**Quarter-scale navigation satellite for exhibitions**

**Who needs it**
An exhibition contractor builds fair stands for a satellite navigation agency. The real satellite is in orbit, so visitors need a convincing static model, in its launch state with the solar wings folded. We expect two a year. It is a mid-priced display piece: looks come first, but cost counts.

**What it must show**
- Scale 1:4. The satellite's body is 2.6 m square and 4.7 m from aft face to antenna deck; the antenna's top is at 6.2 m. Folded wings are 2.6 by 3.5 m. Hold these to 3 %.
- The launcher's clamp band is 1,194 mm across; hold this to 10 %.
- Black and silver insulation blankets, mirror radiators and blue solar cells must look real at arm's length.
- It leans 25 to 35 degrees, so that visitors see the antenna end.

**Site**
- Floor space 1.8 by 1.2 m, height 2.2 m, stand and plinth included.
- Carpet or hard floor, up to 10 mm out of level.
- Heated halls, but unheated vans and stores: temperature and humidity swing.
- No power or data.

**Handling**
- At most 150 kg complete.
- Two people set it up with hand tools and no lifting gear. No single load exceeds 50 kg.

**Safety**
- Visitors can touch it: 200 N on deck, wings and star tracker hoods, 100 N on slender fittings, without breakage or toppling.
- It stays up when tipped 10 degrees.
- The stand bears three times the satellite's weight.

**Maker**
A model and display workshop with joinery, metalwork, welding, machining, laser cutting, printing, moulding, forming, upholstery and paint shops, and the usual suppliers of sheet, section, film, plastics, castings, coatings and fasteners.

**Design reasoning**

**What the lean costs**

At quarter scale the body is 650 mm square and the antenna's top is 1,550 mm from the aft face. I lean it 30 degrees toward one wing. That puts its weight well to one side of its aft face, where the stand holds it, and the stand follows from this.

The worst push on the whole exhibit is 200 N sideways at the deck's high edge, 1.71 m above the floor: 342 N m. With feet 400 mm either side of the middle, the exhibit needs 342 / (9.81 × 0.4) = 87 kg to stay down. I expect 120 kg or more, so it needs no ballast.

**Base, plinth and stand**

A plinth that is also the structure would be one heavy load. Steel base and plywood box come to about 75 kg together, against 50 allowed. So I separate them. A welded S235 base of 8 mm plate with 45 mm stiffeners carries everything and weighs about 37 kg. The plywood plinth, 1,600 by 1,000 by 290 mm and about 38 kg, is a cover that rests on it. Four M10 levelling feet stand at the base's corners. The plinth's ends stop 34 mm above the floor, so a spanner reaches them.

For the stand I compare one central post with two trestles. The 200 N at the deck acts 1.17 m from the aft face, so it twists the mounting with 235 N m. On a plate 150 mm wide that is a pair of forces of about 1,570 N; on trestles 470 mm apart it is 500 N. I take the trestles, in 60 by 30 by 3 mm steel tube. Each foot bar lies flush in the plinth top and is screwed down from above, so a key reaches it with the exhibit standing.

The aft face's centre sits 530 mm above the floor. That leaves about 47 mm between the lowest thruster and the plinth, and nearly 100 mm under the low wing.

**Getting the body on to a sloping stand**

Two people must do this without a hoist, so the body travels bare, at about 21 kg, and wings and deck follow. Pins square to the sloping bars would make them slide the body in at 30 degrees. Instead each head bar carries a 16 mm pin that stands plumb, with a 6 mm point. It enters a slot 17.5 mm wide, chamfered 4 mm, in the body's mounting bar. The body comes straight down. I estimate that its weight line then meets the bars about 37 mm inside their low ends, so it sits still if nobody nudges it. But 21 × 9.81 × cos 30° × 0.037 / 1.17 = 6 N at its top would tip it against the pins, so one person holds it while the other puts in four M10 bolts.

Two round grips are welded in behind hand openings in the side skins, at 720 mm on the low side and 380 mm on the high side, which puts them within 16 mm of level at the display lean. If one grip takes the whole 210 N, 160 mm from its end, the end moment is 210 × 160 × 440² / 600² = 18 N m. On a 20 by 2 mm tube that is 39 MPa, against a yield of about 65 beside a weld in 6063.

**A frame, with skins that float**

A self-supporting box of 12 mm plywood would weigh about 30 kg before any fittings. A frame of 20 by 20 by 2 mm 6063 tube under 3 mm plywood is lighter, and gives the stand, wings and deck metal to bolt to. At two a year, sawing and TIG welding need no tooling but a square jig. Every frame tube that welding closes gets a 3 mm vent.

Wood moves with damp and aluminium with heat, so I bond the skins on 1 mm foam tape instead of screwing them. Only the aft skin is thicker, 6 mm, and screwed, because it comes off for access and carries the launch ring. That ring is cut from 315 mm PVC drain pipe, the stock size nearest to a quarter of the clamp band. At 70 mm high it also keeps the main nozzle 8 mm clear of the floor, should the bare body be set down on it.

**Wings that weigh little**

Three closed 9 mm panels would weigh about 10.5 kg a wing. No hand reaches the inner two, so each is routed into a frame with four windows of 266 by 381 mm, which saves 2.5 kg a panel. The outer one stays closed and carries a scribed 1 mm blue polycarbonate face. Each wing is glued up as one unit and hangs on eight M5 rods through 8 mm holes, clamped by turned caps.

**Blankets that look like blankets**

Formed plastic sheet would need a mould for each crumpled shape, for two models a year, and its creases would be soft. I use 50 micron polyester foil, cut flat with slack and creased by hand. The black blankets are 1.2 to 2.5 % oversize. The silver shroud is six gores and a six-sided crown over a laser-cut plywood former, with gold tape over the seams. Radiators are 2 mm silver mirror acrylic.

**The deck and what visitors grab**

The deck is 12 mm plywood with a 22 mm doubler under its overhanging shelf. Two 10 mm pins, 40 mm long below the deck, find a hole and a slot in the frame before it seats. Four M6 bolts hold it, and it clears the side skins by 3 mm.

The fittings follow their shapes: round ones are turned or sawn from aluminium or ABS, hollow or sloping ones printed in PA12, bright plates laser cut. Most are screwed on, so a broken one can be changed. The sun sensors and wing drive blocks are glued. Threads in PA12 are brass inserts wherever a machine screw or stud goes in. Screws, rivet nuts, inserts, feet and tapes are bought. There are no cables, because nothing works.

**Order of work**

The shop welds base, trestles, frame and the body's cradle, covers the body, bolts it into the cradle, and builds wings and deck on the bench. At the venue, the base is levelled, the plinth set over it, and the trestles screwed down. Body, wings and deck follow, then the cups on the front, which break first. For service the deck lifts off; the hand openings and the aft skin are the other ways in.

**Check against the brief**

- Scale: met, all within 2 % against 3. Body 648 mm, deck at 1,180, top at 1,541, wings 650 by 880 (892 at the root panel's ears). The launch ring is 5.5 % over, within its 10 %.
- Lean: met, 30 degrees where 25 to 35 are asked.
- Real look at arm's length: to be tested with the customer.
- Space: met. 1,600 by 1,000 mm, with nothing beyond the plinth's edge; 1,921 mm high, or 1,937 with the feet fully out. The site allows 1,800 by 1,200, and 2,200 high.
- Floor: met. Each foot lifts its corner up to 16 mm: 10 for the floor's slope, and 6 for pads that sink into carpet. Downward only 6 mm is usable before the long walls touch the floor.
- Temperature and humidity: to be tested.
- No power or data: met.
- Mass: met by estimate. My first figure is 120 kg; the sub-assemblies add up to 131, against 150. The heaviest loads are the plinth and the body in its cradle, about 38 kg each, against 50.
- Two people, hand tools: met by weight, at 38 / 2 = 19 kg each, and keys and spanners do for every joint. The reach isn't shown: the low grip is about 550 mm in from the plinth's end, so two people must try lifting the body on.
- Tipping 10 degrees: met by estimate. The centre of mass is about 0.48 m up, so it goes over only past 35 degrees.
- Three times the weight: to be proved by a load test. I have worked out only the head bars, which hold. Each trestle takes 3 × 44.5 × 9.81 / 2 = 655 N, or 567 N across the bar, along a line about 79 mm beyond the bar's end. With the nearest bolt 179 mm inside, the end is pressed with 817 N, 84 mm past the strut: about 130 MPa in a 50 by 8 mm bar, against 235.
- Visitors' hands: no toppling, 342 N m against 120 × 9.81 × 0.4 = 470. Breakage is to be tested. I estimate 39 MPa in the frame's tubes at 200 N on the deck, but local peaks at the welds may use up most of the margin, and must be worked out before release.
- Cost: not costed. Materials and shop hours have to be priced first.

Some weak spots remain. The bare body on its launch ring topples past about 15 degrees. A push of 21 × 9.81 × 0.158 / 1.25 = 26 N at its top is enough, so in shop, van and hall a wider cradle holds it. This is an 800 mm square of 18 mm plywood with two 80 by 40 by 3 mm steel tubes on edge, and across them two 50 by 8 mm bars like the trestles' head bars, without pins. The stand's four M10 bolts fix the body to the bars, and the launch ring hangs 12 mm clear of the board. The cradle weighs about 17 kg, so it takes 38 × 9.81 × 0.4 / 1.28 = 116 N at the top to tip the two together. Two people carry it by two webbing straps that run under the board and up to hand height. The body's grips only steady it, because all 373 N on one grip would give 39 × 373 / 210 = 69 MPa, past the yield of 65. In the van it is strapped down. It is no part of the standing exhibit, so the model leaves it out. With the deck on, the weight line lies beyond the head bars. So it does with only the low wing on: its 5.5 kg of plywood, 367 mm out, shift the line by 5.5 × 367 / 26.5 = 76 mm, and the bare body has 37 in hand. If the stand bolts are then taken out, only the plumb pins keep the body from tipping, so deck and wings should come off first. An instruction alone won't ensure that, so the stand must keep hold of the body until both wings and the deck are off. That need is missed: the stand bolts can be undone from below at any time. I still have to work out a lock that opens only when all three are away and leaves the body its plumb way down. From the weight alone it must hold 44.5 × 9.81 × cos 30° × 0.079 = 30 N m with all three on. It is worst with the high wing off first: that wing's 6.5 kg, with face and yoke, bear down 399 mm inside the bars' low ends, so 6.5 × 9.81 × cos 30° × 0.399 = 22 N m of balance are lost, and the lock must hold 52 N m. The crew's pushes come on top. The model below still lacks this hold and the fire-rated materials, and it can't be released without both. Dented foil is replaced, not repaired. I have not checked a fire class for plywood and film, and some halls will ask for one, so that need is missed too. Before anything is bought, I must find out that class and choose plywood, film and plastics certified to it, which may cost more.

design.py (build123d, millimetres) builds the pieces and their assembly, and ends with product, the parts list, where each made piece names the folder of its shop programs. Its other words: bodies: what moves as one, the first standing still; joins: how the copies of a body hold; joints: a tree, each at 0 in the pose drawn; after: joints that move first; holds_by: the pair that keeps a setting, or hand, or load; order: each copy with the way it comes from, and how far; show: about six seconds of the product at work; comes_out: pulls right out; yearly: how many are made in a year; spec: the ratings, loads, sizes and flows of such a product; drives: what moves each axis. Part 1 of 3:

FILE: design.py
"""Quarter-scale exhibition model of a navigation satellite with folded wings, on its stand and plinth."""

import math
import random

from build123d import *


# The satellite's own axes: u through the wings, v through the blankets, w from the aft face to the shroud.
TILT = 30
AFT_CENTRE = (-375, 0, 530)

# Metric threads: pitch, clearance hole (ISO 273), countersink (ISO 10642)
PITCH = {4: 0.7, 5: 0.8, 6: 1, 10: 1.5}
CLEAR = {4: 4.5, 5: 5.5, 6: 6.6, 10: 11}
SINK = {4: 9, 10: 22.5}
RIVET_NUT = {4: (6, 6.8, 9, 5.5), 6: (9, 10, 11, 7)}  # small countersunk head: hole, head, length as set, thread
INSERT = {4: (5.6, 6.3, 8.1), 6: (8, 8.7, 12.7)}  # heat-set: its maker's hole, knurl, length
TEE_NUT = (7.5, 9, 19, 1.5)  # M6: barrel, its length, flange, its thickness
WASHER = {5: (5.3, 15, 1.2), 6: (6.4, 18, 1.6), 10: (10.5, 20, 2)}  # the large series (ISO 7093) lies on wood and nylon
TAPPING = {3.5: (2.8, 4, 6.6, 2.9), 4.8: (3.9, 5.5, 9.1, 4)}  # pilot, clearance hole, head, its height
TAPPING_PILOT, TAPPING_CLEAR = TAPPING[3.5][:2]
PILOT_DEPTH, STUD_THREAD, STEM_THREAD, DECK_THREAD, CAP_THREAD, POST_THREAD = 15, 10, 12, 14, 12, 12  # depths
ROUTED_R = 4  # inside corners of routed sheet
GLUE_PLAY = 0.2

# Plinth
PLINTH_L, PLINTH_W, PLINTH_H = 1600, 1000, 290
BOARD, RIB_T, HOUSING = 12, 18, 5
FASCIA_H, SKIRT_H, SKIRT_T, FLOOR_GAP = 83, 50, 6, 6
END_GAP = 34  # under each end, where a spanner reaches the levelling feet
BOX_L, BOX_W, BOX_TOP = PLINTH_L - 2 * BOARD, PLINTH_W - 2 * BOARD, PLINTH_H - BOARD
CROSS_L = BOX_W - 2 * (BOARD - HOUSING)
RIB_X = (-738, -220, 220, 738)
CAPTION, CAPTION_AT = (192, 132, 5), (-500, -398)
CARD_L, CARD_SLOPE, CARD_FOOT, CARD_T, CARD_R, CARD_CORNER, CARD_ANGLE, CARD_AT = 200, 110, 80, 1.5, 1.5, 3, 45, (563, -416)

# Base under the plinth
BASE_Z, BASE_T, BASE_BAR, BASE_END = 32, 8, 90, 60
FOOT_X, FOOT_Y, FOOT_D, FOOT_H, FOOT_STUD = 720, 400, 50, 16, 40
STIFFENER_T, STIFFENER_H, STIFFENER_X, STIFFENER_Y = 6, 45, 702, 200

# Stand
LEG_A, LEG_B, LEG_WALL, LEG_R, LEG_V = 60, 30, 3, 4, 235
HIGH_U, HIGH_KNEE_W, LOW_U = -158, -276, 200
SOLE_B, SOLE_T, SOLE_ENDS, SOLE_PLAY = 44, 10, (-725, -236), 1.5  # each trestle's foot bar lies flush in the plinth top
SOLE_SCREW, CAP_ENDS, LEG_VENT = -55, (-72, 34), 6  # from the middle of each leg
HEAD_W, HEAD_T, HEAD_ENDS, HEAD_BOLT_U, HEAD_BOLT_HOLE = 50, 8, (-262, 314), (-95, 135), 12  # the bars reach past the body's weight line
LOCATOR_D, LOCATOR_U, LOCATOR_FOOT = 16, -232, 18  # a plumb pin on each head bar, where it leaves the bar's top, and its length below
LOCATOR = [(LOCATOR_D, 0), (LOCATOR_D, 50), (6, 95)]
LOCATOR_PLAY, LOCATOR_LEAD, WELD_PLAY = 1.5, 4, 0.4  # across its slot in the body, that slot's chamfer, and in the head bar

# Frame
FRAME, TUBE, TUBE_WALL, SKIN, AFT_T = 640, 20, 2, 3, 6
BOND, BOND_B, BOND_AT = 1, 12, 307  # foam tape, on which the skins float
HALF, RAIL_AT, SPAN = FRAME / 2, (FRAME - TUBE) / 2, FRAME - 2 * TUBE
LEDGE_W, DECK_W, UPPER_V = 1040, 1180, 238
DECK_T, SHELF_T, DECK_PLAY = 12, 22, 3
FRAME_TOP, DECK_UNDER = LEDGE_W - SKIN - BOND, DECK_W - DECK_T
MOUNT_W, MOUNT_T, MOUNT_PITCH = 40, 15, 24
GRIP_W = (720, 380)  # round carrying bars behind the hand openings: on the low side and on the high side, level with each other
BEARER_V = 108
AFT_FACE_W, AFT_SIDE_W, MID_W, TOP_W, RING_W = AFT_T + TUBE / 2, AFT_T + MOUNT_T + TUBE / 2, 600, FRAME_TOP - TUBE / 2, DECK_UNDER - TUBE / 2
BRACE_ANGLE, VENT_D, VENT_AT = 40, 3, 150
EDGE_SCREW_U = (-220, 0, 220)
RISER_V = UPPER_V - SKIN - BOND - TUBE / 2
DECK_SCREW_U, DECK_HOLE, DECK_SCREW_HEAD = 280, 8, (17, 2.5)
GUIDE_U, GUIDE_D, GUIDE_HOLE, GUIDE_SLOT = 200, 10, 10.5, 16
BACKING_B, BACKING_T = 15, 10
ACCESS = {4: 8, 6: 11}  # lets a screw's head into a tube, so that it clamps one wall and not the hollow

# Covers
FILM, WRAP = 0.05, 0.2  # 50 micron polyester foil, which drapes and creases by hand; film tape, wound on in several turns
FRONT_SLACK, REAR_SLACK, SHELF_SLACK = 0.025, 0.012, 0.015  # each blanket is cut so much larger both ways, and its creases take that up
HEM, TUCK = 10, 16  # film turned behind a skin, and under a thick board
CREASES = [  # the front blanket's long creases, as runs of (u, w)
    [(-125, 140), (-40, 220), (50, 265), (120, 265), (210, 310)], [(-65, 155), (0, 190), (60, 235)], [(-310, 130), (-220, 130), (-150, 140)],
    [(-240, 95), (-160, 120), (-80, 105), (30, 125), (160, 120)], [(-15, 20), (65, 100)], [(100, 140), (200, 170), (260, 200)], [(-150, 55), (-70, 75), (-20, 50)],
    [(-305, 450), (-200, 475), (-110, 535), (-40, 555)], [(-70, 460), (-30, 490), (70, 485)], [(30, 435), (100, 415), (190, 420)], [(20, 340), (120, 380), (220, 400)],
    [(-55, 590), (-20, 600), (-15, 635)], [(-305, 670), (-270, 720), (-230, 760)], [(-250, 655), (-170, 675), (-110, 630)], [(-235, 850), (-200, 920), (-180, 965)],
    [(-95, 820), (-80, 880), (-85, 950)], [(-40, 1020), (-45, 960), (-60, 930), (-45, 840), (-60, 760)], [(-10, 1020), (10, 900), (15, 830)],
    [(50, 1020), (55, 960), (85, 930), (80, 830), (40, 770)], [(100, 850), (130, 830), (175, 860), (195, 950)], [(170, 500), (220, 545), (275, 530)],
]
CREASE_B, CREASE_STEP, FINE_B, FINE_CREASES = 18, 34, 10, (250, 140)  # fine ones cross them at random, front and rear
SWAG_TO, SWAG_LIE, FAN_FROM, FAN_LIE = 450, 18, 700, 82  # they sag across the face low down, and hang along it from the top
CRINKLE, SHELF_CRINKLE = (24, 6, 1.2, 0.7), (48, 9, 1.8, FILM / 2)  # length, width, height, depth of its root
SHELF_CRINKLES, EDGE_LEANS = 48, (25, -15, 35, 10, -30)  # how many lie on the shelf, and how those on its edge lean
MIRROR_T, MIRROR_FROM = 2, 885
OPENING_B, OPENING_V, OPENINGS_W = 190, 140, ((130, 570), (630, 850))  # hand openings behind the wings
SKIN_AT, SIDE_U = HALF + BOND, HALF + BOND + SKIN
FACE_V, FLOAT_HOLE = SIDE_U + FILM, 6

# Wings
WING_B, WING_FROM, WING_TO, WING_U = 650, 55, 935, 344
PANEL_T, PANEL_GAP, CELL_T = 9, 4, 1
PANEL_RIM, PANEL_BAR, WINDOW_R = 45, 28, 20
EAR, HINGE_PAD = (26, 12), (24, 140, 9)
STUD_V, EDGE_STUD_W, CENTRE_STUD_W = 290, (215, 495, 862), (215, 755)
STUDS = [(v, w) for v in (-STUD_V, STUD_V) for w in EDGE_STUD_W] + [(0, w) for w in CENTRE_STUD_W]
CELL_U = WING_U + 3 * PANEL_T + 2 * PANEL_GAP
POST_D, ROD_L, WING_HOLE, SPACER_D = 16, 100, 8, 24
POST_HOLE, HOLDDOWN_D, HOLDDOWN_T = POST_D + 3, 40, 3
CAP_SOCKET = (5, 4)  # for a hexagon key
SCRIBE_B, SCRIBE_DEPTH = 2, 0.3
CELL_SEAMS = [  # borders of the cell fields, as runs of (v, w)
    [(-310, 895), (-195, 895), (-195, 922)], [(-270, 895), (-270, 165)], [(270, 895), (270, 165)],
    [(-245, 895), (-245, 165), (245, 165), (245, 895)], [(-245, 835), (-35, 835), (-35, 755)], [(20, 755), (245, 755)],
    [(-305, 725), (-15, 555), (-225, 875)], [(-305, 555), (160, 555), (160, 645), (305, 645)], [(-270, 505), (270, 505)],
    [(-15, 555), (-15, 480)], [(-245, 330), (-85, 330), (-85, 400), (305, 400)], [(115, 400), (270, 235)],
]
YOKE_T, YOKE_ROOT, YOKE_FORK, YOKE_TIP, YOKE_ARM = 3, 40, 820, (230, 75), 34

# Fittings on the body
CUP_U, CUP_W = 307, (440, 629, 704, 782, 937)
UPPER_CUP_AT, UPPER_CUP_SWING, UPPER_CUP_RISE = (283, -307, 38), 22, 30
WEDGE_B, WEDGE_BASE, WEDGE_SCREWS = 40, (-4, 36), [(-10, 26), (10, 26)]
THRUSTER_U, THRUSTER_SPLAY, NOZZLE_DOWN, NOZZLE_CANT, NOZZLE_SEAT, NOZZLE_DEPTH = 279, 20, 38, 10, 7, 7
DOWEL_D, DOWEL_L, DOWEL_PRESS, DOWEL_R = 3, 8, 0.02, 9.5  # clocks each thruster
SIDE_NOZZLE_W, NOZZLE_PLATE = 1064, (50, 36, 3)
SUN_AT, SUN_BLOCK, SUN_PIN_AT, PEG_D = (-160, 1116), (34, 38, 18), (-3, -11), 6
DRIVE_BLOCK, DRIVE_W = (76, 74, 12), 942
RING_D, RING_WALL, RING_H, RING_SCREWS = 315, 7.7, 70, 4  # EN 1401 pipe, the nearest to a quarter of the 1194 clamp band; the body stands on it, clear of all nozzles
ENGINE_FLANGE, ENGINE_THROAT, ENGINE_EXIT, ENGINE_NECK, ENGINE_L = 90, 26, 60, 20, 62

# Turned pieces: the outside as (diameter, height), from the seat upward
SIDE_CUP = [(46, 0), (46, 8), (44, 9), (27, 9), (27, 22), (24, 24)]
UPPER_CUP = [(50, 0), (50, 8), (48, 9), (27, 9), (27, 22), (25, 23)]
CUP_RECESS, UPPER_CUP_RECESS = (16, 3), (20, 7)
WING_POST = [(POST_D, 0), (POST_D, WING_U - HALF + TUBE)]
WING_CAP = [(16, 0), (16, 4), (10, 7), (10, 17), (8, 18)]
THRUSTER_STEM = [(26, 0), (26, 4), (14, 4), (14, 45), (12, 46)]
CORNER_NOZZLE = [(15, 0), (15, 4), (NOZZLE_SEAT - 0.1, 32), (NOZZLE_SEAT - 0.1, 41)]
SIDE_NOZZLE = [(20, 0), (20, 4), (9, 42), (9, 52)]
CORNER_BELL, SIDE_BELL = (12, 6), (16, 8)
SUN_PIN = [(9, 0), (9, 12), (4.9, 12), (4.9, 18)]
MAST_TIP = [(25, 0), (25, 24), (12, 30), (12, 47), (9, 49)]
HORN = [(46, 0), (46, 10), (28, 116)]
SENSOR_POST = [(28, 0), (28, 26)]
HORN_TIP, HORN_SOCKET = [(28, 0), (28, 7), (15.8, 7), (15.8, 13)], (16, 7)
CONE, CONE_SOCKET = [(86, 0), (86, 8), (58, 63)], (50, 30)
CONE_CAP = [(86, 0), (86, 3), (CONE_SOCKET[0] - GLUE_PLAY, 3), (CONE_SOCKET[0] - GLUE_PLAY, 9)]
DRUM_D, DRUM_WALL, DRUM_H = 96, 3, 140
DRUM_PLUG = DRUM_D - 2 * DRUM_WALL - GLUE_PLAY
DRUM_CAP = [(DRUM_D, 0), (DRUM_D, 3), (DRUM_PLUG, 3), (DRUM_PLUG, 8), (DRUM_PLUG - 2, 9)]
DRUM_FOOT = [(DRUM_PLUG, 0), (DRUM_PLUG, 13), (DRUM_PLUG - 2, 14)]

# Deck
DECK_EDGE, BLANKET_TO, CUT_PLAY = SKIN_AT - DECK_PLAY, -104, 1
GUIDE_PIN = [(GUIDE_D, 0), (GUIDE_D, DECK_T + 30), (GUIDE_D / 2, DECK_T + 40)]  # steers the deck before it nears skins or mirrors
SHELF = [(-290, -UPPER_V), (-262, -350), (-140, -410), (250, -410), (294, -290), (294, -UPPER_V)]
LUG, LUG_AT = (40, 36, SHELF_T), (217, -375)
HORN_AT, SENSOR_AT, DRUM_AT, CONE_AT = (-242, -300), (-250, -254), (184, -309), (248, -172)
MAST_AT, MAST_TURN, MAST_H, MAST_WALL = (-113, -361), -29, 204, 3
MAST_SCREW_Y, MAST_BLOCK, MAST_ESCAPE_Y = (45, 92), (16, 20), (20, 68)
MAST_FRONT, MAST_BASE, MAST_TOP = 18, (36, 134), (24, 42)
MAST_HEAD, MAST_HEAD_U, MAST_HEAD_SLOPE = (64, 72, 30), -10, 22
MAST_PLATE, MAST_TIP_AT = (62, 56, 1.5), (-5, -9)
MAST_ROD_L = 265
EARTH_AT, EARTH_L, EARTH_BASE, EARTH_TOP, EARTH_H, EARTH_WALL = (10, -398), 104, 79, 56, 63, 2.5
EARTH_EYE, EARTH_EYE_AT, EARTH_SCREWS = (38, 6, 20), (23, 42), [(-32, 30), (32, 30)]

# Star tracker unit
TRACKER_V, TRACKER_U, TRACKER_TOP = 40, 330, 88
BRACKET_L, BRACKET_FOOT, BRACKET_HEAD, BRACKET_TOE, BRACKET_T, BRACKET_FLOOR = 280, 104, 32, 24, 7, 6
BRACKET_BOLT_U, BRACKET_BOLT_V, BRACKET_WINDOW = (-44, -90), 122, 200
HOUSING_SCREW_V, HOUSING_SCREW_Z, HOUSING_PILOT, HOUSING_MIDDLE = 100, (20, 66), 21, 36
HOUSING_FACETS = [  # corners of one half of the wrapped housing as (out, along, up)
    (0, 146, 12), (0, 138, TRACKER_TOP), (0, 112, -14), (0, 50, -22), (24, 140, 20), (20, 128, 62), (24, 106, TRACKER_TOP), (22, 104, -12),
    (44, 108, 26), (40, 92, 66), (36, 40, -14), (52, 52, 18), (47, 30, 60), (26, 30, TRACKER_TOP),
]
HOOD_D, HOOD_WALL, HOOD_L, HOOD_SEAT = 55, 1.5, 96, 24
HOOD_MOUTH, HOOD_SPLAY, HOOD_RISE = (116, 140, 70), 48, 10
COLLAR = (104, 66, 52)
ROOF_IN, ROOF_OUT, ROOF_T = (-32, 150), (34, 112), 2

# Antenna
PEDESTAL_D, PEDESTAL_T, GROOVE_B, GROOVE_DEPTH = 372, 1, 3, 4
HEM_W, GROUND_D, GROUND_BORE, BOLT_R = 1276, 562, 280, 162
PILLAR_D, PILLAR_BORE, PILLAR_L = 16, 10, HEM_W - DECK_W
HEM_R, RIM_R, RIM_Z, GORE_R = 286, 220, 196, 300  # at the middle of a gore, and its own curve
CROWN_R, CROWN_Z, CROWN_SLOPE = 112, 265, 0.9
LAP, SEAM_GAP = 8, 1  # film laid over the former's plates, and left open under the tapes
TAPE_B, TAPE_T, TAPES = 10, 0.3, 6  # the tape's thickness
FOLDS = {  # each gore's soft folds, as a height and a run of (angle from its middle, level); the far three repeat these
    "A": [(8, [(-12, 172), (-5, 145), (10, 126)]), (11, [(27, 165), (23, 140), (13, 122), (6, 95), (1, 20)]), (8, [(-9, 127), (-3, 108), (-4, 25)]), (7, [(-11, 112), (-18, 90), (-15, 55), (-17, 15)]),
          (7, [(14, 67), (20, 80), (25, 50)]), (6, [(20, 182), (19, 148)]), (5, [(14, 180), (12, 140)]), (7, [(11, 80), (14, 10)])],
    "B": [(11, [(-26, 165), (-16, 152), (-7, 115), (-1, 55), (0, 10)]), (8, [(-17, 140), (-17, 25)]), (7, [(-8, 178), (-1, 160), (9, 165), (14, 182)]),
          (-7, [(-2, 125), (13, 148), (24, 130)]), (9, [(3, 70), (15, 75), (25, 105)]), (5, [(13, 50), (6, 12)])],
    "C": [(9, [(-25, 175), (-19, 130), (-24, 85)]), (10, [(-12, 170), (-4, 120), (-6, 20)]), (8, [(22, 170), (10, 140), (4, 95)]), (-6, [(20, 115), (13, 70), (16, 15)]), (6, [(-16, 80), (-18, 15)])],
}
FOLD_B, FOLD_FADE, GORE_POINTS = 25, 16, (54, 40)
HEM_TABS, HEM_NOTCH = 10, (1, 5)  # each gore's hem and lap are notched into tabs, which fold without gathering; a notch at its root and its mouth
GORE_EASE, FACET_SLACK = 0.015, 0.03  # a gore is cut so much wider than its way over the folds, and a facet, across its folds, than its frame
CROWN_FOLDS, CROWN_FOLD = [(-32, 48, -30), (14, 44, -12), (42, 50, 14)], (72, 18, 3, FILM / 2)  # across, up the slope, lean
FORMER_T, FORMER_B, FORMER_GAP, TENON, TENON_R = 6, 34, 0.5, 24, (240, 70)

UP, DOWN = (Align.CENTER, Align.CENTER, Align.MIN), (Align.CENTER, Align.CENTER, Align.MAX)
SIGNS = (-1, 1)
GORE_LEAN, SECTOR = math.degrees(math.atan2(HEM_R - RIM_R, RIM_Z)), 360 / TAPES


def sin(degrees):
    return math.sin(math.radians(degrees))


def cos(degrees):
    return math.cos(math.radians(degrees))


def tan(degrees):
    return math.tan(math.radians(degrees))


def polar(r, degrees):
    return r * cos(degrees), r * sin(degrees)


def knee(u, w):
    """Where a point of a strut's axis lies: x and z."""
    return AFT_CENTRE[0] + u * cos(TILT) + w * sin(TILT), AFT_CENTRE[2] - u * sin(TILT) + w * cos(TILT)


LOW_FOOT_W = (PLINTH_H - knee(LOW_U, 0)[1]) / cos(TILT)
LEG_X = (knee(HIGH_U, HIGH_KNEE_W)[0], knee(LOW_U, LOW_FOOT_W)[0])
HIGH_POST_L, HIGH_STRUT_L, LOW_STRUT_L = knee(HIGH_U, HIGH_KNEE_W)[1] - PLINTH_H, AFT_T - HEAD_T - HIGH_KNEE_W, AFT_T - HEAD_T - LOW_FOOT_W
SOLE_Z, SOLE_L = PLINTH_H - SOLE_T, SOLE_ENDS[1] - SOLE_ENDS[0]
BASE_POST_L = SOLE_Z - SOLE_T - BASE_Z - BASE_T
POSTS = [(x, s * LEG_V) for s in SIGNS for x in LEG_X]
FEET = [(a * FOOT_X, b * FOOT_Y) for a in SIGNS for b in SIGNS]
PILLARS = [polar(BOLT_R, a) for a in (30, 150, 270)]
RING_HOLES = [polar((RING_D - RING_WALL) / 2, 360 * k / RING_SCREWS) for k in range(RING_SCREWS)]
DECK_SCREWS = [(a * DECK_SCREW_U, b * RISER_V) for b in SIGNS for a in SIGNS]
GUIDES = [(s * GUIDE_U, -RISER_V) for s in SIGNS]
EARTH_HOLES = [(EARTH_AT[0] + x, EARTH_AT[1] + y) for x, y in EARTH_SCREWS]
BRACKET_BOLTS = [(u, s * BRACKET_BOLT_V) for s in SIGNS for u in BRACKET_BOLT_U]
BRACKET_HOLES = [(TRACKER_U + u, TRACKER_V + v) for u, v in BRACKET_BOLTS]
HOUSING_SCREWS = [(0, s * HOUSING_SCREW_V, z) for s in SIGNS for z in HOUSING_SCREW_Z]
MAST_HOLES = [(MAST_AT[0] - y * sin(MAST_TURN), MAST_AT[1] + y * cos(MAST_TURN)) for y in MAST_SCREW_Y]
SHELF_HOLES = [(CLEAR[5], [HORN_AT, SENSOR_AT, DRUM_AT]), (CLEAR[6], [MAST_AT, *MAST_HOLES]), (TAPPING_CLEAR, EARTH_HOLES)]


# Features that many pieces share

def facing(origin, normal):
    return Plane(origin=origin, z_dir=normal).location


def holes(places, d, depth):
    with Locations(*places):
        Cylinder(d / 2, depth, align=DOWN, mode=Mode.SUBTRACT)


def tapped(places, d, depth):
    """Blind threads, with the core drilled three pitches deeper."""
    holes(places, d, depth)
    holes(places, d - PITCH[d], depth + 3 * PITCH[d])


def drilled(places, d, depth):
    """Blind holes that end in the drill's point."""
    holes(places, d, depth)
    with Locations(*places), Locations((0, 0, -depth)):
        Cone(0, d / 2, d / 2 / tan(59), align=DOWN, mode=Mode.SUBTRACT)


def countersunk(places, d, head, depth):
    holes(places, d, depth)
    with Locations(*places):
        Cone(d / 2, head / 2, (head - d) / 2, align=DOWN, mode=Mode.SUBTRACT)


def nut_seats(places, d):
    """Holes for rivet nuts in a tube's wall."""
    countersunk(places, *RIVET_NUT[d][:2], TUBE_WALL)


def insert_seats(places, d):
    """Holes for heat-set inserts, with room beyond for the melt and the screw's tip."""
    holes(places, INSERT[d][0], round(INSERT[d][2] + d / 2))


def on_top(points, z):
    return [(x, y, z) for x, y in points]


def from_below(points, z=0):
    return [facing((x, y, z), (0, 0, -1)) for x, y in points]


def outline(points, routed=()):
    """A flat outline; the corners listed in routed keep the cutter's radius."""
    with BuildSketch() as sketch:
        Polygon(*points, align=None)
        if routed:
            fillet([v for v in sketch.vertices() if any(math.dist((v.X, v.Y), p) < 0.01 for p in routed)], ROUTED_R)
    face = sketch.face()
    return face if face.normal_at().Z > 0 else -face


def turned(profile):
    """The half section of a turned piece, to revolve about z."""
    return Plane.XZ * outline([(0, profile[0][1]), *((d / 2, z) for d, z in profile), (0, profile[-1][1])])


def height(profile):
    return profile[-1][1]


def box_section(a, b, wall, r=0):
    with BuildSketch() as sketch:
        if r:
            RectangleRounded(a, b, r)
            RectangleRounded(a - 2 * wall, b - 2 * wall, r - wall, mode=Mode.SUBTRACT)
        else:
            Rectangle(a, b)
            Rectangle(a - 2 * wall, b - 2 * wall, mode=Mode.SUBTRACT)
    return sketch.sketch


def mitred(section, length, start=0, end=0):
    """A length of stock along z, centre to centre of its cuts; a mitre climbs toward +x."""
    with BuildPart() as part:
        extrude(Pos(0, 0, -LEG_A) * section, amount=length + 2 * LEG_A)
        split(bisect_by=Plane((0, 0, 0), z_dir=(-sin(start), 0, cos(start))), keep=Keep.TOP)
        split(bisect_by=Plane((0, 0, length), z_dir=(-sin(end), 0, cos(end))), keep=Keep.BOTTOM)
    return part.part


def round_tube(d, bore, length):
    with BuildPart() as part:
        Cylinder(d / 2, length, align=UP)
        holes([(0, 0, length)], bore, length)
    return part.part


def scattered(faces, count, clear, spin=30):
    """Places at random on the faces, clear of their edges, with z outward."""
    chance, places = random.Random(count), []
    while len(places) < count:
        face, = chance.choices(faces, [face.area for face in faces])
        u, v = chance.random(), chance.random()
        at = face.position_at(u, v)
        if all((at - place.position).length > clear for place in places) and face.is_inside(at) and min(wire.distance_to(at) for wire in face.wires()) > clear:
            places.append(Plane(at, face.position_at(u, v + 0.01) - at, face.normal_at(at)).location * Rot(0, 0, chance.uniform(-spin, spin)))
    return places


def crinkles(places, size, drop=0, mode=Mode.ADD):
    """Sharp little ridges along x."""
    length, width, rise, root = size
    with Locations(*places), Locations((0, 0, -drop)):
        ConvexPolyhedron([*((s * length / 2, 0, -root) for s in SIGNS), *((s * length / 10, s * width / 2, -root) for s in SIGNS), (length / 8, 0, rise)], mode=mode)


def puckers(places, size):
    """Crinkles in cut film, hollow behind."""
    crinkles(places, size)
    crinkles(places, size, FILM, Mode.SUBTRACT)


# Base and plinth

def make_base_plate():
    with BuildPart() as part:
        with BuildSketch() as plan:
            with Locations(*[(0, s * LEG_V) for s in SIGNS]):
                Rectangle(2 * FOOT_X, BASE_BAR)
            with Locations(*[(s * FOOT_X, 0) for s in SIGNS]):
                Rectangle(BASE_END, 2 * FOOT_Y + BASE_END)
            fillet(plan.vertices(), BASE_T)
        extrude(amount=BASE_T)
        holes(on_top(POSTS, BASE_T), 2 * LEG_VENT, BASE_T)
        holes(on_top(FEET, BASE_T), 10, BASE_T)
    return part.part


def make_stiffener():
    with BuildPart() as part:
        Box(2 * STIFFENER_X - STIFFENER_T, STIFFENER_T, STIFFENER_H, align=UP)
    return part.part


def make_end_stiffener():
    with BuildPart() as part:
        Box(STIFFENER_T, 2 * FOOT_Y, STIFFENER_H, align=UP)
    return part.part


def make_base_post():
    return mitred(leg_section(), BASE_POST_L)


def make_post_cap():
    with BuildPart() as part:
        with Locations((sum(CAP_ENDS) / 2, 0)):
            Box(CAP_ENDS[1] - CAP_ENDS[0], SOLE_B, SOLE_T, align=UP)
        holes([(SOLE_SCREW, 0, SOLE_T)], 10, SOLE_T)
    return part.part


def make_plinth_top():
    with BuildPart() as part:
        with BuildSketch():
            Rectangle(BOX_L, BOX_W)
            with Locations(*[(sum(SOLE_ENDS) / 2, s * LEG_V) for s in SIGNS]):
                RectangleRounded(SOLE_L + 2 * SOLE_PLAY, SOLE_B + 2 * SOLE_PLAY, ROUTED_R, mode=Mode.SUBTRACT)
        extrude(amount=BOARD)
    return part.part


# Where each housing crosses a long wall: from x, to x. The end ones are open rebates.
HOUSINGS = [(-BOX_L / 2, -BOX_L / 2 + BOARD), *((x - (RIB_T + GLUE_PLAY) / 2, x + (RIB_T + GLUE_PLAY) / 2) for x in RIB_X), (BOX_L / 2 - BOARD, BOX_L / 2)]
WALL_H, END_WALL_H, RIB_H = BOX_TOP - FLOOR_GAP, BOX_TOP - END_GAP, BOX_TOP - BASE_Z - BASE_T
END_SKIRT_H = FLOOR_GAP + SKIRT_H - END_GAP


def make_long_wall():
    with BuildPart() as part:
        Box(BOX_L, WALL_H, BOARD, align=UP)
        for a, b in HOUSINGS:
            with Locations(((a + b) / 2, 0, BOARD)):
                Box(b - a, WALL_H, HOUSING, align=DOWN, mode=Mode.SUBTRACT)
    return part.part


def make_short_wall():
    with BuildPart() as part:
        Box(CROSS_L, END_WALL_H, BOARD, align=UP)
    return part.part


def make_plinth_rib():
    with BuildPart() as part:
        with BuildSketch():
            Rectangle(CROSS_L, RIB_H, align=(Align.CENTER, Align.MIN))
            with Locations(*[(s * STIFFENER_Y, 0) for s in SIGNS]):
                RectangleRounded(4 * STIFFENER_T, 2 * (STIFFENER_H + 2 * ROUTED_R), 2 * ROUTED_R, mode=Mode.SUBTRACT)
        extrude(amount=RIB_T)
    return part.part


def trim(inside, thickness, depth):
    """A board mitred at both ends, with its short face toward -x."""
    with BuildSketch() as section:
        Rectangle(thickness, depth)
    return mitred(section.sketch, inside + thickness, -45, 45)


def make_long_fascia():
    return trim(BOX_L, BOARD, FASCIA_H)


def make_short_fascia():
    return trim(BOX_W, BOARD, FASCIA_H)


def make_long_skirting():
    return trim(BOX_L, SKIRT_T, SKIRT_H)


def make_short_skirting():
    return trim(BOX_W, SKIRT_T, END_SKIRT_H)


def make_caption_plate():
    with BuildPart() as part:
        with BuildSketch():
            RectangleRounded(*CAPTION[:2], 2)
        extrude(amount=CAPTION[2])
    return part.part


def make_card_stand():
    """One bend: a foot that lies toward +y, and the sloping face that leans back over it."""
    outer, rise = CARD_R + CARD_T, Vector(cos(CARD_ANGLE), sin(CARD_ANGLE))
    centre, out = Vector(0, outer), Vector(-sin(CARD_ANGLE), cos(CARD_ANGLE))
    with BuildPart() as part:
        with BuildSketch(Plane.YZ):
            with BuildLine():
                Polyline((0, 0), (CARD_FOOT, 0), (CARD_FOOT, CARD_T), (0, CARD_T))
                Polyline(centre + out * outer, centre + out * outer + rise * CARD_SLOPE, centre + out * CARD_R + rise * CARD_SLOPE, centre + out * CARD_R)
                for r in (CARD_R, outer):
                    CenterArc(centre, r, 90 + CARD_ANGLE, 180 - CARD_ANGLE)
            make_face()
        extrude(amount=CARD_L / 2, both=True)
        fillet([edge for edge in part.edges() if abs(edge.length - CARD_T) < 0.01], CARD_CORNER)
    return part.part


# Stand

def leg_section():
    return box_section(LEG_A, LEG_B, LEG_WALL, LEG_R)


def make_high_post():
    return mitred(leg_section(), HIGH_POST_L, end=-TILT / 2)


def make_high_strut():
    return mitred(leg_section(), HIGH_STRUT_L, start=TILT / 2)


def make_low_strut():
    return mitred(leg_section(), LOW_STRUT_L, start=TILT)


def make_foot_bar():
    """Screwed down from above, so that a key reaches both screws while the exhibit stands."""
    with BuildPart() as part:
        with BuildSketch(), Locations((sum(SOLE_ENDS) / 2, 0)):
            RectangleRounded(SOLE_L, SOLE_B, ROUTED_R)
        extrude(amount=SOLE_T)
        countersunk([(x + SOLE_SCREW, 0, SOLE_T) for x in LEG_X], CLEAR[10], SINK[10], SOLE_T)
        holes([(x, 0, SOLE_T) for x in LEG_X], LEG_VENT, SOLE_T)
    return part.part


def slanted(thickness):
    """The length that a locator needs to pass, plumb, through a tilted bar."""
    return LOCATOR_D / cos(TILT) + thickness * tan(TILT)


def make_head_bar():
    with BuildPart() as part:
        with BuildSketch():
            with Locations((sum(HEAD_ENDS) / 2, 0)):
                Rectangle(HEAD_ENDS[1] - HEAD_ENDS[0], HEAD_W)
            with Locations((LOCATOR_U + HEAD_T / 2 * tan(TILT), 0)):
                SlotOverall(slanted(HEAD_T) + WELD_PLAY, LOCATOR_D + WELD_PLAY, mode=Mode.SUBTRACT)
        extrude(amount=HEAD_T)
        holes([(u, 0, HEAD_T) for u in HEAD_BOLT_U], HEAD_BOLT_HOLE, HEAD_T)
    return part.part


def make_locator():
    """Its point finds the body's slot. As it stands plumb on a sloping bar, the body can neither slide nor tip off it while the bolts are out."""
    with BuildPart() as part:
        revolve(turned(LOCATOR), Axis.Z)
    return part.part


# Frame

RAIL_L, RISER_H = FRAME_TOP - AFT_T, DECK_UNDER - FRAME_TOP


def make_corner_rail():
    return mitred(box_section(TUBE, TUBE, TUBE_WALL), RAIL_L)


def make_cup_rail():
    """Stands at the +u, -v corner, with the cups' rivet nuts in its -y wall."""
    with BuildPart() as part:
        extrude(box_section(TUBE, TUBE, TUBE_WALL), amount=RAIL_L)
        nut_seats([facing((CUP_U - RAIL_AT, -TUBE / 2, w - AFT_T), (0, -1, 0)) for w in CUP_W], 4)
    return part.part


def make_riser():
    return mitred(box_section(TUBE, TUBE, TUBE_WALL), RISER_H)


MOUNT_THREADS = [(a * RAIL_AT, b * MOUNT_PITCH / 2) for a in SIGNS for b in SIGNS]
MOUNT_BOLT_V = [a * LEG_V + b * MOUNT_PITCH / 2 for a in SIGNS for b in SIGNS]
BACKING_V = (-STUD_V, 0, STUD_V)
CROSS_TUBES = {  # length, and places along it: rivet nuts in its top wall by size, M6 screws in its bottom wall, M4 screws in its inner wall
    "aft face": (SPAN, {4: EDGE_SCREW_U}, (), ()),
    "face": (SPAN, {}, (), ()),
    "deck face": (SPAN, {6: (-DECK_SCREW_U, DECK_SCREW_U)}, (), ()),
    "aft side": (SPAN, {}, MOUNT_BOLT_V, BACKING_V),
    "side": (SPAN, {}, (), BACKING_V),
    "deck side": (2 * RISER_V - TUBE, {}, (), ()),
}


def cross_tube(length, nuts, bolts, inner):
    """Lies along x about its middle, with its inner wall toward +y. Welding shuts both ends, so each has a vent."""
    with BuildPart() as part:
        extrude(Plane.YZ * box_section(TUBE, TUBE, TUBE_WALL), amount=length / 2, both=True)
        holes([facing((VENT_AT, TUBE / 2, 0), (0, 1, 0))], VENT_D, TUBE_WALL)
        for d, places in nuts.items():
            nut_seats([(x, 0, TUBE / 2) for x in places], d)
        for x in bolts:
            holes([(x, 0, TUBE / 2)], CLEAR[6], TUBE)
            holes([(x, 0, TUBE / 2)], ACCESS[6], TUBE_WALL)
        for x in inner:
            holes([facing((x, TUBE / 2, 0), (0, 1, 0))], CLEAR[4], TUBE_WALL)
            holes([facing((x, -TUBE / 2, 0), (0, -1, 0))], ACCESS[4], TUBE_WALL)
    return part.part


def make_aft_face_tube():
    return cross_tube(*CROSS_TUBES["aft face"])


def make_face_tube():
    return cross_tube(*CROSS_TUBES["face"])


def make_deck_face_tube():
    return cross_tube(*CROSS_TUBES["deck face"])


def make_guide_tube():
    """A hole locates one of the deck's pins; a slot lets the other follow the wood."""
    tube = make_deck_face_tube()
    with BuildPart() as part:
        add(tube)
        holes([(GUIDE_U, 0, TUBE / 2)], GUIDE_HOLE, TUBE)
        with BuildSketch(), Locations((-GUIDE_U, 0)):
            SlotOverall(GUIDE_SLOT, GUIDE_HOLE)
        extrude(amount=TUBE / 2, both=True, mode=Mode.SUBTRACT)
    return part.part


def make_aft_side_tube():
    return cross_tube(*CROSS_TUBES["aft side"])


def make_side_tube():
    return cross_tube(*CROSS_TUBES["side"])


def make_deck_side_tube():
    return cross_tube(*CROSS_TUBES["deck side"])


BRACE_L = SPAN / cos(BRACE_ANGLE)


def make_brace():
    tube = mitred(box_section(TUBE, TUBE, TUBE_WALL), BRACE_L, BRACE_ANGLE, BRACE_ANGLE)
    with BuildPart() as part:
        add(tube)
        holes([facing((TUBE / 2, 0, BRACE_L / 2), (1, 0, 0))], VENT_D, TUBE_WALL)
    return part.part


def make_grip():
    tube = round_tube(TUBE, TUBE - 2 * TUBE_WALL, SPAN)
    with BuildPart() as part:
        add(tube)
        holes([facing((0, TUBE / 2, SPAN / 2), (0, 1, 0))], VENT_D, 2 * TUBE_WALL)
    return part.part


def make_ring_bearer():
    """Lies along x about its middle, with the aft skin on its top wall."""
    with BuildPart() as part:
        extrude(Plane.YZ * box_section(MOUNT_T, MOUNT_T, TUBE_WALL), amount=HALF, both=True)
        nut_seats([(u, 0, MOUNT_T / 2) for u in EDGE_SCREW_U], 4)
    return part.part


SLOT_B, SLOT_L = LOCATOR_D + LOCATOR_PLAY, math.ceil(slanted(MOUNT_T) + 2 * LOCATOR_PLAY)
SLOT_U = LOCATOR_U - MOUNT_T * tan(TILT) - LOCATOR_D / 2 / cos(TILT) + SLOT_L / 2  # the slot's high end rests on the locator when the bolt holes meet


def make_mounting_bar():
    with BuildPart() as part:
        Box(FRAME, MOUNT_W, MOUNT_T, align=UP)
        with BuildSketch(), Locations((SLOT_U, 0)):
            SlotOverall(SLOT_L, SLOT_B)
        extrude(amount=MOUNT_T, mode=Mode.SUBTRACT)
        chamfer(part.faces().sort_by(Axis.Z)[0].inner_wires()[0].edges(), LOCATOR_LEAD)
        holes([(u, 0, MOUNT_T) for u in HEAD_BOLT_U], 10, MOUNT_T)
        holes(on_top(MOUNT_THREADS, MOUNT_T), 6, MOUNT_T)
    return part.part


BACKING_FROM, BACKING_SCREW_W = AFT_T + MOUNT_T + 1, (AFT_SIDE_W, MID_W, TOP_W)


def backing_rail(studs):
    with BuildPart() as part:
        Box(BACKING_B, FRAME_TOP - BACKING_FROM, BACKING_T, align=(Align.CENTER, Align.MIN, Align.MIN))
        holes([(0, w - BACKING_FROM, BACKING_T) for w in BACKING_SCREW_W], 4, BACKING_T)
        holes([(0, w - BACKING_FROM, BACKING_T) for w in studs], 5, BACKING_T)
    return part.part


def make_edge_backing_rail():
    return backing_rail(EDGE_STUD_W)


def make_centre_backing_rail():
    return backing_rail(CENTRE_STUD_W)


# Skins and covers

AFT_SCREWS = [(u, s * v) for v in (RAIL_AT, BEARER_V) for s in SIGNS for u in EDGE_SCREW_U]
THRUSTERS = [Pos(a * THRUSTER_U, b * BOND_AT) * Rot(0, 0, b * (90 - a * THRUSTER_SPLAY)) for b in SIGNS for a in SIGNS]  # x lies along the nozzle
WEDGES = [Pos(s * UPPER_CUP_AT[0], UPPER_CUP_AT[1]) * Rot(0, 0, s * UPPER_CUP_SWING) for s in SIGNS]
CUPS = [(CUP_U, w) for w in CUP_W]


def face_skin(cups):
    with BuildPart() as part:
        Box(2 * SIDE_U, LEDGE_W, SKIN, align=(Align.CENTER, Align.MIN, Align.MIN))
        if cups:
            holes(on_top(cups, SKIN), FLOAT_HOLE, SKIN)
    return part.part


def make_front_skin():
    return face_skin(CUPS)


def make_rear_skin():
    return face_skin([])


def side_outline(bottom):
    """The body's side from the level bottom up, with its step at the ledges."""
    half = [(HALF, bottom), (HALF, LEDGE_W), (UPPER_V, LEDGE_W), (UPPER_V, DECK_W - DECK_PLAY)]
    return outline(half + [(-v, w) for v, w in half[::-1]], routed=[(s * UPPER_V, LEDGE_W) for s in SIGNS])


def make_side_skin():
    with BuildPart() as part:
        with BuildSketch():
            add(side_outline(0))
            for low, high in OPENINGS_W:
                with Locations(*[(s * OPENING_V, (low + high) / 2) for s in SIGNS]):
                    RectangleRounded(OPENING_B, high - low, WINDOW_R, mode=Mode.SUBTRACT)
        extrude(amount=SKIN)
        holes(on_top(STUDS, SKIN), POST_HOLE, SKIN)
        holes([(0, SIDE_NOZZLE_W, SKIN)], CLEAR[4], SKIN)
        holes([(*SUN_AT, SKIN)], PEG_D + 2 * GLUE_PLAY, SKIN)
    return part.part


def make_mirror_panel():
    with BuildPart() as part:
        extrude(side_outline(MIRROR_FROM), amount=MIRROR_T)
        holes([(0, SIDE_NOZZLE_W, MIRROR_T)], CLEAR[4], MIRROR_T)
        holes([(*SUN_AT, MIRROR_T)], PEG_D + 2 * GLUE_PLAY, MIRROR_T)
    return part.part


def make_aft_skin():
    """Drawn with its inner face up. Its slots, open at the low edge, take the head bars."""
    with BuildPart() as part:
        with BuildSketch():
            Rectangle(FRAME, FRAME)
            with Locations(*[(HEAD_ENDS[0] - ROUTED_R, s * LEG_V) for s in SIGNS]):
                RectangleRounded(FRAME, HEAD_W + 2 * ROUTED_R, ROUTED_R, align=(Align.MIN, Align.CENTER), mode=Mode.SUBTRACT)
        extrude(amount=AFT_T)
        holes(on_top(AFT_SCREWS, AFT_T), CLEAR[4], AFT_T)
        countersunk([place * Pos(0, 0, AFT_T) for place in THRUSTERS], CLEAR[4], SINK[4], AFT_T)
        holes([place * Pos(-DOWEL_R, 0, AFT_T) for place in THRUSTERS], DOWEL_D + 0.2, AFT_T)
        holes(on_top([*RING_HOLES, (0, 0)], AFT_T), TAPPING_CLEAR, AFT_T)
    return part.part


def ledge(wedges):
    with BuildPart() as part:
        with Locations((0, -UPPER_V)):
            Box(FRAME, HALF - UPPER_V, SKIN, align=(Align.CENTER, Align.MAX, Align.MIN))
        for place in wedges:
            holes([place * Pos(x, y, SKIN) for x, y in WEDGE_SCREWS], TAPPING_CLEAR, SKIN)
    return part.part


def make_cup_ledge():
    return ledge(WEDGES)


def make_ledge():
    return ledge([])


def make_upper_wall():
    with BuildPart() as part:
        with Locations((0, FRAME_TOP + BOND)):
            Box(FRAME, RISER_H - 2 * BOND, SKIN, align=(Align.CENTER, Align.MIN, Align.MIN))
    return part.part


def triangles(points):
    """Delaunay's mesh over points (complex numbers), of which the first four are the corners round all the others."""
    def circled(*corners):
        a, b, c = (points[k] for k in corners)
        ratio = (c - a) / (b - a)
        centre = a + (b - a) * (ratio - abs(ratio) ** 2) / (2j * ratio.imag)
        return corners, centre, abs(centre - a)

    mesh = [circled(0, 1, 2), circled(0, 2, 3)]
    for k, point in list(enumerate(points))[4:]:
        sides = {(corners[i - 1], corners[i]) for corners, centre, r in mesh if abs(point - centre) < r for i in range(3)}
        mesh = [cell for cell in mesh if abs(point - cell[1]) >= cell[2]] + [circled(a, b, k) for a, b in sorted(sides) if (b, a) not in sides]
    return [corners for corners, _, _ in mesh]


def crease_runs(long_creases, count, chance):
    """Each crease as its width and the points of its crest."""
    for run in long_creases:
        corners = [complex(*point) for point in run]
        yield CREASE_B, [a + (b - a) * k / steps for a, b in zip(corners, corners[1:]) for steps in [math.ceil(abs(b - a) / CREASE_STEP)] for k in range(steps)] + corners[-1:]
    for _ in range(count):
        run = [complex(chance.uniform(-HALF, HALF), chance.uniform(0, LEDGE_W))]
        lie = SWAG_LIE if run[0].imag < SWAG_TO else FAN_LIE if run[0].imag > FAN_FROM else chance.uniform(-SWAG_LIE, FAN_LIE)
        lie += chance.choice((0, 180)) + chance.choice((0, 0, 0, 0, -50, 50))
        for _ in range(chance.randint(2, 5)):
            run.append(run[-1] + complex(*polar(CREASE_STEP * chance.uniform(0.6, 1.1), lie + chance.uniform(-24, 24))))
        yield FINE_B, run


def crumpled(left, right, bottom, top, long_creases, count):
    """A field of film that was crumpled by hand and laid out again: small flat facets between crossing creases."""
    chance, corners = random.Random(count), [complex(left, bottom), complex(right, bottom), complex(right, top), complex(left, top)]
    rise = dict.fromkeys(corners, 0)
    for a, b in zip(corners, corners[1:] + corners[:1]):  # it lies flat along its borders
        steps = round(abs(b - a) / CREASE_STEP)
        rise |= {a + (b - a) * (k + 0.5) / steps + 1j * (b - a) / abs(b - a) * chance.uniform(2, 4): 0 for k in range(steps)}
    for width, run in crease_runs(long_creases, count, chance):
        points = [(run[0], 0), (run[-1], 0)]
        for before, here, after in zip(run, run[1:], run[2:]):
            across = 1j * (after - before) / abs(after - before) * width / 2
            points += [(here, width * chance.uniform(0.14, 0.28)), *((here + s * across * chance.uniform(0.8, 1.1), 0) for s in SIGNS)]
        for point, z in points:
            if left + 6 < point.real < right - 6 and bottom + 6 < point.imag < top - 6 and all(abs(point - other) > 3.5 for other in rise):
                rise[point] = z
    mesh = triangles(list(rise))
    under, over = ([Vector(point.real, point.imag, z + lift) for point, z in rise.items()] for lift in (0, FILM))
    facets = [[side[k] for k in cell] for side in (under, over) for cell in mesh] + [[under[k], under[(k + 1) % 4], over[(k + 1) % 4], over[k]] for k in range(4)]
    return Solid(Shell([Face(Wire.make_polygon(facet)) for facet in facets])).fix().clean()


def blanket(cups, long_creases, count):
    """Film on a skin's face, with its hem turned round all four edges. It lies flat under the cups."""
    left, right = 2 - SIDE_U, CUP_U - SIDE_CUP[0][0] / 2 if cups else SIDE_U - 2
    field = crumpled(left, right, 2, LEDGE_W - 2, long_creases, count)
    with BuildPart() as part:
        with Locations((0, LEDGE_W / 2, -SKIN / 2)):
            Box(2 * (SIDE_U + FILM), LEDGE_W + 2 * FILM, SKIN + 2 * FILM)
            Box(2 * SIDE_U, LEDGE_W, SKIN, mode=Mode.SUBTRACT)
            Box(2 * (SIDE_U - HEM), LEDGE_W - 2 * HEM, SKIN, align=DOWN, mode=Mode.SUBTRACT)
        with Locations(((left + right) / 2, LEDGE_W / 2)):
            Box(right - left, LEDGE_W - 4, FILM, align=UP, mode=Mode.SUBTRACT)
        if cups:
            holes(on_top(cups, FILM), FLOAT_HOLE, FILM)
        add(field, clean=False)
    return part.part


def make_front_blanket():
    return blanket(CUPS, CREASES, FINE_CREASES[0])


def make_rear_blanket():
    return blanket([], [], FINE_CREASES[1])


# Wings

def wing_panel(ears):
    """An inner panel, which no hand reaches, is a light frame."""
    edge, bars = WING_B / 2, [WING_FROM + PANEL_RIM - PANEL_BAR / 2, EDGE_STUD_W[1], WING_TO - PANEL_RIM + PANEL_BAR / 2]
    top = [(edge, WING_TO + EAR[1]), (edge - EAR[0], WING_TO + EAR[1]), (edge - EAR[0], WING_TO)] if ears else [(edge, WING_TO)]
    half = [(edge, WING_FROM), *top]
    with BuildPart() as part:
        with BuildSketch():
            add(outline(half + [(-v, w) for v, w in half[::-1]], routed=[(s * (edge - EAR[0]), WING_TO) for s in SIGNS] if ears else ()))
            for low, high in zip(bars, bars[1:]):
                with Locations(*[(s * (edge - PANEL_RIM + PANEL_BAR / 2) / 2, (low + high) / 2) for s in SIGNS]):
                    RectangleRounded(edge - PANEL_RIM - PANEL_BAR / 2, high - low - PANEL_BAR, WINDOW_R, mode=Mode.SUBTRACT)
        extrude(amount=PANEL_T)
        holes(on_top(STUDS, PANEL_T), WING_HOLE, PANEL_T)
    return part.part


def make_wing_panel():
    return wing_panel(ears=False)


def make_root_panel():
    return wing_panel(ears=True)


def make_outer_panel():
    with BuildPart() as part:
        with Locations((0, WING_FROM)):
            Box(WING_B, WING_TO - WING_FROM, PANEL_T, align=(Align.CENTER, Align.MIN, Align.MIN))
        holes(on_top(STUDS, PANEL_T), WING_HOLE, PANEL_T)
    return part.part


def make_wing_spacer():
    return round_tube(SPACER_D, WING_HOLE, PANEL_GAP)


def make_hinge_pad():
    with BuildPart() as part:
        Box(*HINGE_PAD, align=UP)
    return part.part


def make_cell_face():
    with BuildPart() as part:
        with Locations((0, WING_FROM)):
            Box(WING_B, WING_TO - WING_FROM, CELL_T, align=(Align.CENTER, Align.MIN, Align.MIN))
        with BuildSketch(Plane.XY.offset(CELL_T)):
            for a, b in (pair for run in CELL_SEAMS for pair in zip(run, run[1:])):
                SlotCenterPoint(((a[0] + b[0]) / 2, (a[1] + b[1]) / 2), b, SCRIBE_B)
        extrude(amount=-SCRIBE_DEPTH, mode=Mode.SUBTRACT)
        holes(on_top(STUDS, CELL_T), WING_HOLE, CELL_T)
    return part.part


def make_yoke():
    v, w = YOKE_TIP
    half = [(v - YOKE_ARM, w), (v, w), (YOKE_ROOT, YOKE_FORK + 2 * YOKE_ARM), (YOKE_ROOT, WING_TO)]
    with BuildPart() as part:
        extrude(outline([(0, YOKE_FORK + YOKE_ARM), *half, *((-a, b) for a, b in half[::-1])]), amount=YOKE_T)
    return part.part


def make_wing_post():
    """Its thread locks the rod in the backing rail."""
    with BuildPart() as part:
        revolve(turned(WING_POST), Axis.Z)
        holes(from_below([(0, 0)]), 5, height(WING_POST))
        holes([(0, 0, height(WING_POST))], CLEAR[5], height(WING_POST) - POST_THREAD)
    return part.part


def make_holddown_base():
    return round_tube(HOLDDOWN_D, POST_HOLE, HOLDDOWN_T)

def make_wing_cap():
    with BuildPart() as part:
        revolve(turned(WING_CAP), Axis.Z)
        holes(from_below([(0, 0)]), CAP_SOCKET[0] - 0.1, height(WING_CAP))
        holes(from_below([(0, 0)]), 5, CAP_THREAD)
        with BuildSketch(Plane.XY.offset(height(WING_CAP))):
            RegularPolygon(CAP_SOCKET[0] / 2, 6, major_radius=False)
        extrude(amount=-CAP_SOCKET[1], mode=Mode.SUBTRACT)
    return part.part


# Fittings on the body

def cup(profile, recess):
    with BuildPart() as part:
        revolve(turned(profile), Axis.Z)
        holes([(0, 0, height(profile))], *recess)
        tapped(from_below([(0, 0)]), 4, STUD_THREAD)
    return part.part


def make_side_cup():
    return cup(SIDE_CUP, CUP_RECESS)


def make_upper_cup():
    return cup(UPPER_CUP, UPPER_CUP_RECESS)


WEDGE_SEAT = facing((0, 0, UPPER_CUP_AT[2]), (0, -cos(UPPER_CUP_RISE), sin(UPPER_CUP_RISE)))


def make_cup_wedge():
    """Stands on the ledge and aims an upper cup."""
    (front, back), middle, (dz, dy) = WEDGE_BASE, UPPER_CUP_AT[2], polar(WEDGE_B / 2, UPPER_CUP_RISE)
    with BuildPart() as part:
        extrude(Plane.YZ * outline([(front, 0), (back, 0), (back, middle), (dy, middle + dz), (-dy, middle - dz)]), amount=WEDGE_B / 2, both=True)
        insert_seats([WEDGE_SEAT], 4)
        holes(from_below(WEDGE_SCREWS), TAPPING_PILOT, PILOT_DEPTH)
    return part.part


STEM_D, STEM_FOOT = THRUSTER_STEM[2]
NOZZLE_MOUTH = Pos(0, 0, NOZZLE_DOWN) * Rot(0, 90 - NOZZLE_CANT, 0) * Pos(0, 0, STEM_D / 2)


def make_thruster_stem():
    """A dowel in its foot, opposite the socket, enters the aft skin and keeps the nozzle pointing outward."""
    with BuildPart() as part:
        revolve(turned(THRUSTER_STEM), Axis.Z)
        tapped(from_below([(0, 0)]), 4, STEM_THREAD)
        holes(from_below([(-DOWEL_R, 0)]), DOWEL_D - DOWEL_PRESS, STEM_FOOT)
        drilled([NOZZLE_MOUTH * Pos(0, 0, 1)], NOZZLE_SEAT, NOZZLE_DEPTH + 1)
    return part.part


def make_corner_nozzle():
    with BuildPart() as part:
        revolve(turned(CORNER_NOZZLE), Axis.Z)
        holes(from_below([(0, 0)]), *CORNER_BELL)
    return part.part


def make_side_nozzle():
    with BuildPart() as part:
        revolve(turned(SIDE_NOZZLE), Axis.Z)
        holes(from_below([(0, 0)]), *SIDE_BELL)
        tapped([(0, 0, height(SIDE_NOZZLE))], 4, STUD_THREAD)
    return part.part


def make_nozzle_plate():
    with BuildPart() as part:
        with BuildSketch():
            RectangleRounded(*NOZZLE_PLATE[:2], 2)
        extrude(amount=NOZZLE_PLATE[2])
        holes([(0, 0, NOZZLE_PLATE[2])], CLEAR[4], NOZZLE_PLATE[2])
    return part.part


def make_sun_sensor():
    with BuildPart() as part:
        Box(*SUN_BLOCK, align=UP)
        chamfer(part.edges().filter_by(Axis.Z), 7)
        chamfer(part.edges().group_by(Axis.Z)[-1], 2)
        Cylinder(PEG_D / 2, MIRROR_T + SKIN, align=DOWN)
        holes([(*SUN_PIN_AT, SUN_BLOCK[2])], SUN_PIN[-1][0] + 0.3, 7)
    return part.part


def make_sensor_pin():
    with BuildPart() as part:
        revolve(turned(SUN_PIN), Axis.Z)
    return part.part


def make_wing_drive_block():
    with BuildPart() as part:
        Box(*DRIVE_BLOCK, align=UP)
    return part.part


def make_launch_ring():
    with BuildPart() as part:
        Cylinder(RING_D / 2, RING_H, align=UP)
        holes([(0, 0, RING_H)], RING_D - 2 * RING_WALL, RING_H)
        drilled(on_top(RING_HOLES, RING_H), TAPPING_PILOT, PILOT_DEPTH)
    return part.part


def make_main_nozzle():
    throat, mouth, wall = ENGINE_THROAT / 2, ENGINE_EXIT / 2, 2
    with BuildPart() as part:
        with BuildSketch(Plane.XZ):
            with BuildLine():
                Polyline((throat - wall, ENGINE_NECK), (0, ENGINE_NECK), (0, 0), (ENGINE_FLANGE / 2, 0), (ENGINE_FLANGE / 2, 3), (throat, 12), (throat, ENGINE_NECK))
                RadiusArc((throat, ENGINE_NECK), (mouth, ENGINE_L), -2 * ENGINE_L)
                Line((mouth, ENGINE_L), (mouth - wall, ENGINE_L))
                RadiusArc((throat - wall, ENGINE_NECK), (mouth - wall, ENGINE_L), -2 * ENGINE_L)
            make_face()
        revolve(axis=Axis.Z)
        holes(from_below([(0, 0)]), TAPPING_PILOT, PILOT_DEPTH)
    return part.part


# Deck and what stands on it

def deck_outline(back):
    return outline([(-DECK_EDGE, back), (-DECK_EDGE, -UPPER_V), *SHELF, (DECK_EDGE, -UPPER_V), (DECK_EDGE, back)], routed=[SHELF[0], SHELF[-1]])


def make_deck():
    with BuildPart() as part:
        extrude(deck_outline(UPPER_V), amount=DECK_T)
        holes([(0, 0, DECK_T)], GROUND_BORE, DECK_T)
        pedestal_groove(DECK_T)
        for d, points in [*SHELF_HOLES, (CLEAR[5], [CONE_AT]), (CLEAR[6], PILLARS + BRACKET_HOLES), (DECK_HOLE, DECK_SCREWS), (GUIDE_D + GLUE_PLAY, GUIDES)]:
            holes(on_top(points, DECK_T), d, DECK_T)
    return part.part


def make_guide_pin():
    with BuildPart() as part:
        revolve(turned(GUIDE_PIN), Axis.Z)
    return part.part


def pedestal_groove(top):
    add(Pos(0, 0, top - GROOVE_DEPTH) * round_tube(PEDESTAL_D - PEDESTAL_T + GROOVE_B, PEDESTAL_D - PEDESTAL_T - GROOVE_B, GROOVE_DEPTH), mode=Mode.SUBTRACT)


def make_shelf_doubler():
    with BuildPart() as part:
        extrude(outline(SHELF), amount=SHELF_T)
        split(bisect_by=Plane.XZ.offset(UPPER_V + DECK_PLAY), keep=Keep.TOP)
        for d, points in SHELF_HOLES:
            holes(on_top(points, SHELF_T), d, SHELF_T)
    return part.part


def make_shelf_lug():
    with BuildPart() as part:
        Box(*LUG, align=UP)
    return part.part


def shelf_flaps():
    """For each edge of the shelf: its middle, with x along it and y inward, and the length of the flap that is turned over it."""
    corners = [Vector(point) for point in SHELF]
    for end, inner in ((0, 1), (-1, -2)):
        corners[end] += (corners[inner] - corners[end]).normalized() * 2 * ROUTED_R
    return [(Plane((a + b) / 2, b - a, (0, 0, 1)).location, (b - a).length - CUT_PLAY) for a, b in zip(corners, corners[1:])]


def tucked(length):
    """The end of a flap, from y = 0 inward, cut away to clear its neighbours."""
    return outline([(-length / 2, 0), (length / 2, 0), (length / 2 - TUCK, TUCK), (TUCK - length / 2, TUCK)])


def shelf_blanket_top():
    """The film is cut round all that stands on the deck, so that no screw clamps it."""
    rounds = [((0, 0), PEDESTAL_D), (HORN_AT, HORN[0][0]), (SENSOR_AT, SENSOR_POST[0][0]), (DRUM_AT, DRUM_D), (CONE_AT, CONE[-1][0]), *((at, DECK_SCREW_HEAD[0] + 2) for at in DECK_SCREWS[:2])]
    with BuildSketch() as sketch:
        add(deck_outline(BLANKET_TO))
        for at, d in rounds:
            with Locations(at):
                Circle(d / 2 + CUT_PLAY, mode=Mode.SUBTRACT)
        for place, across, deep in ((Pos(*EARTH_AT), EARTH_L, EARTH_BASE), (Pos(*MAST_AT) * Rot(0, 0, MAST_TURN) * Pos(0, -MAST_FRONT), *MAST_BASE)):
            with Locations(place * Pos(0, deep / 2)):
                RectangleRounded(across + 2 * CUT_PLAY, deep + 2 * CUT_PLAY, CUT_PLAY, mode=Mode.SUBTRACT)
    return sketch.face()
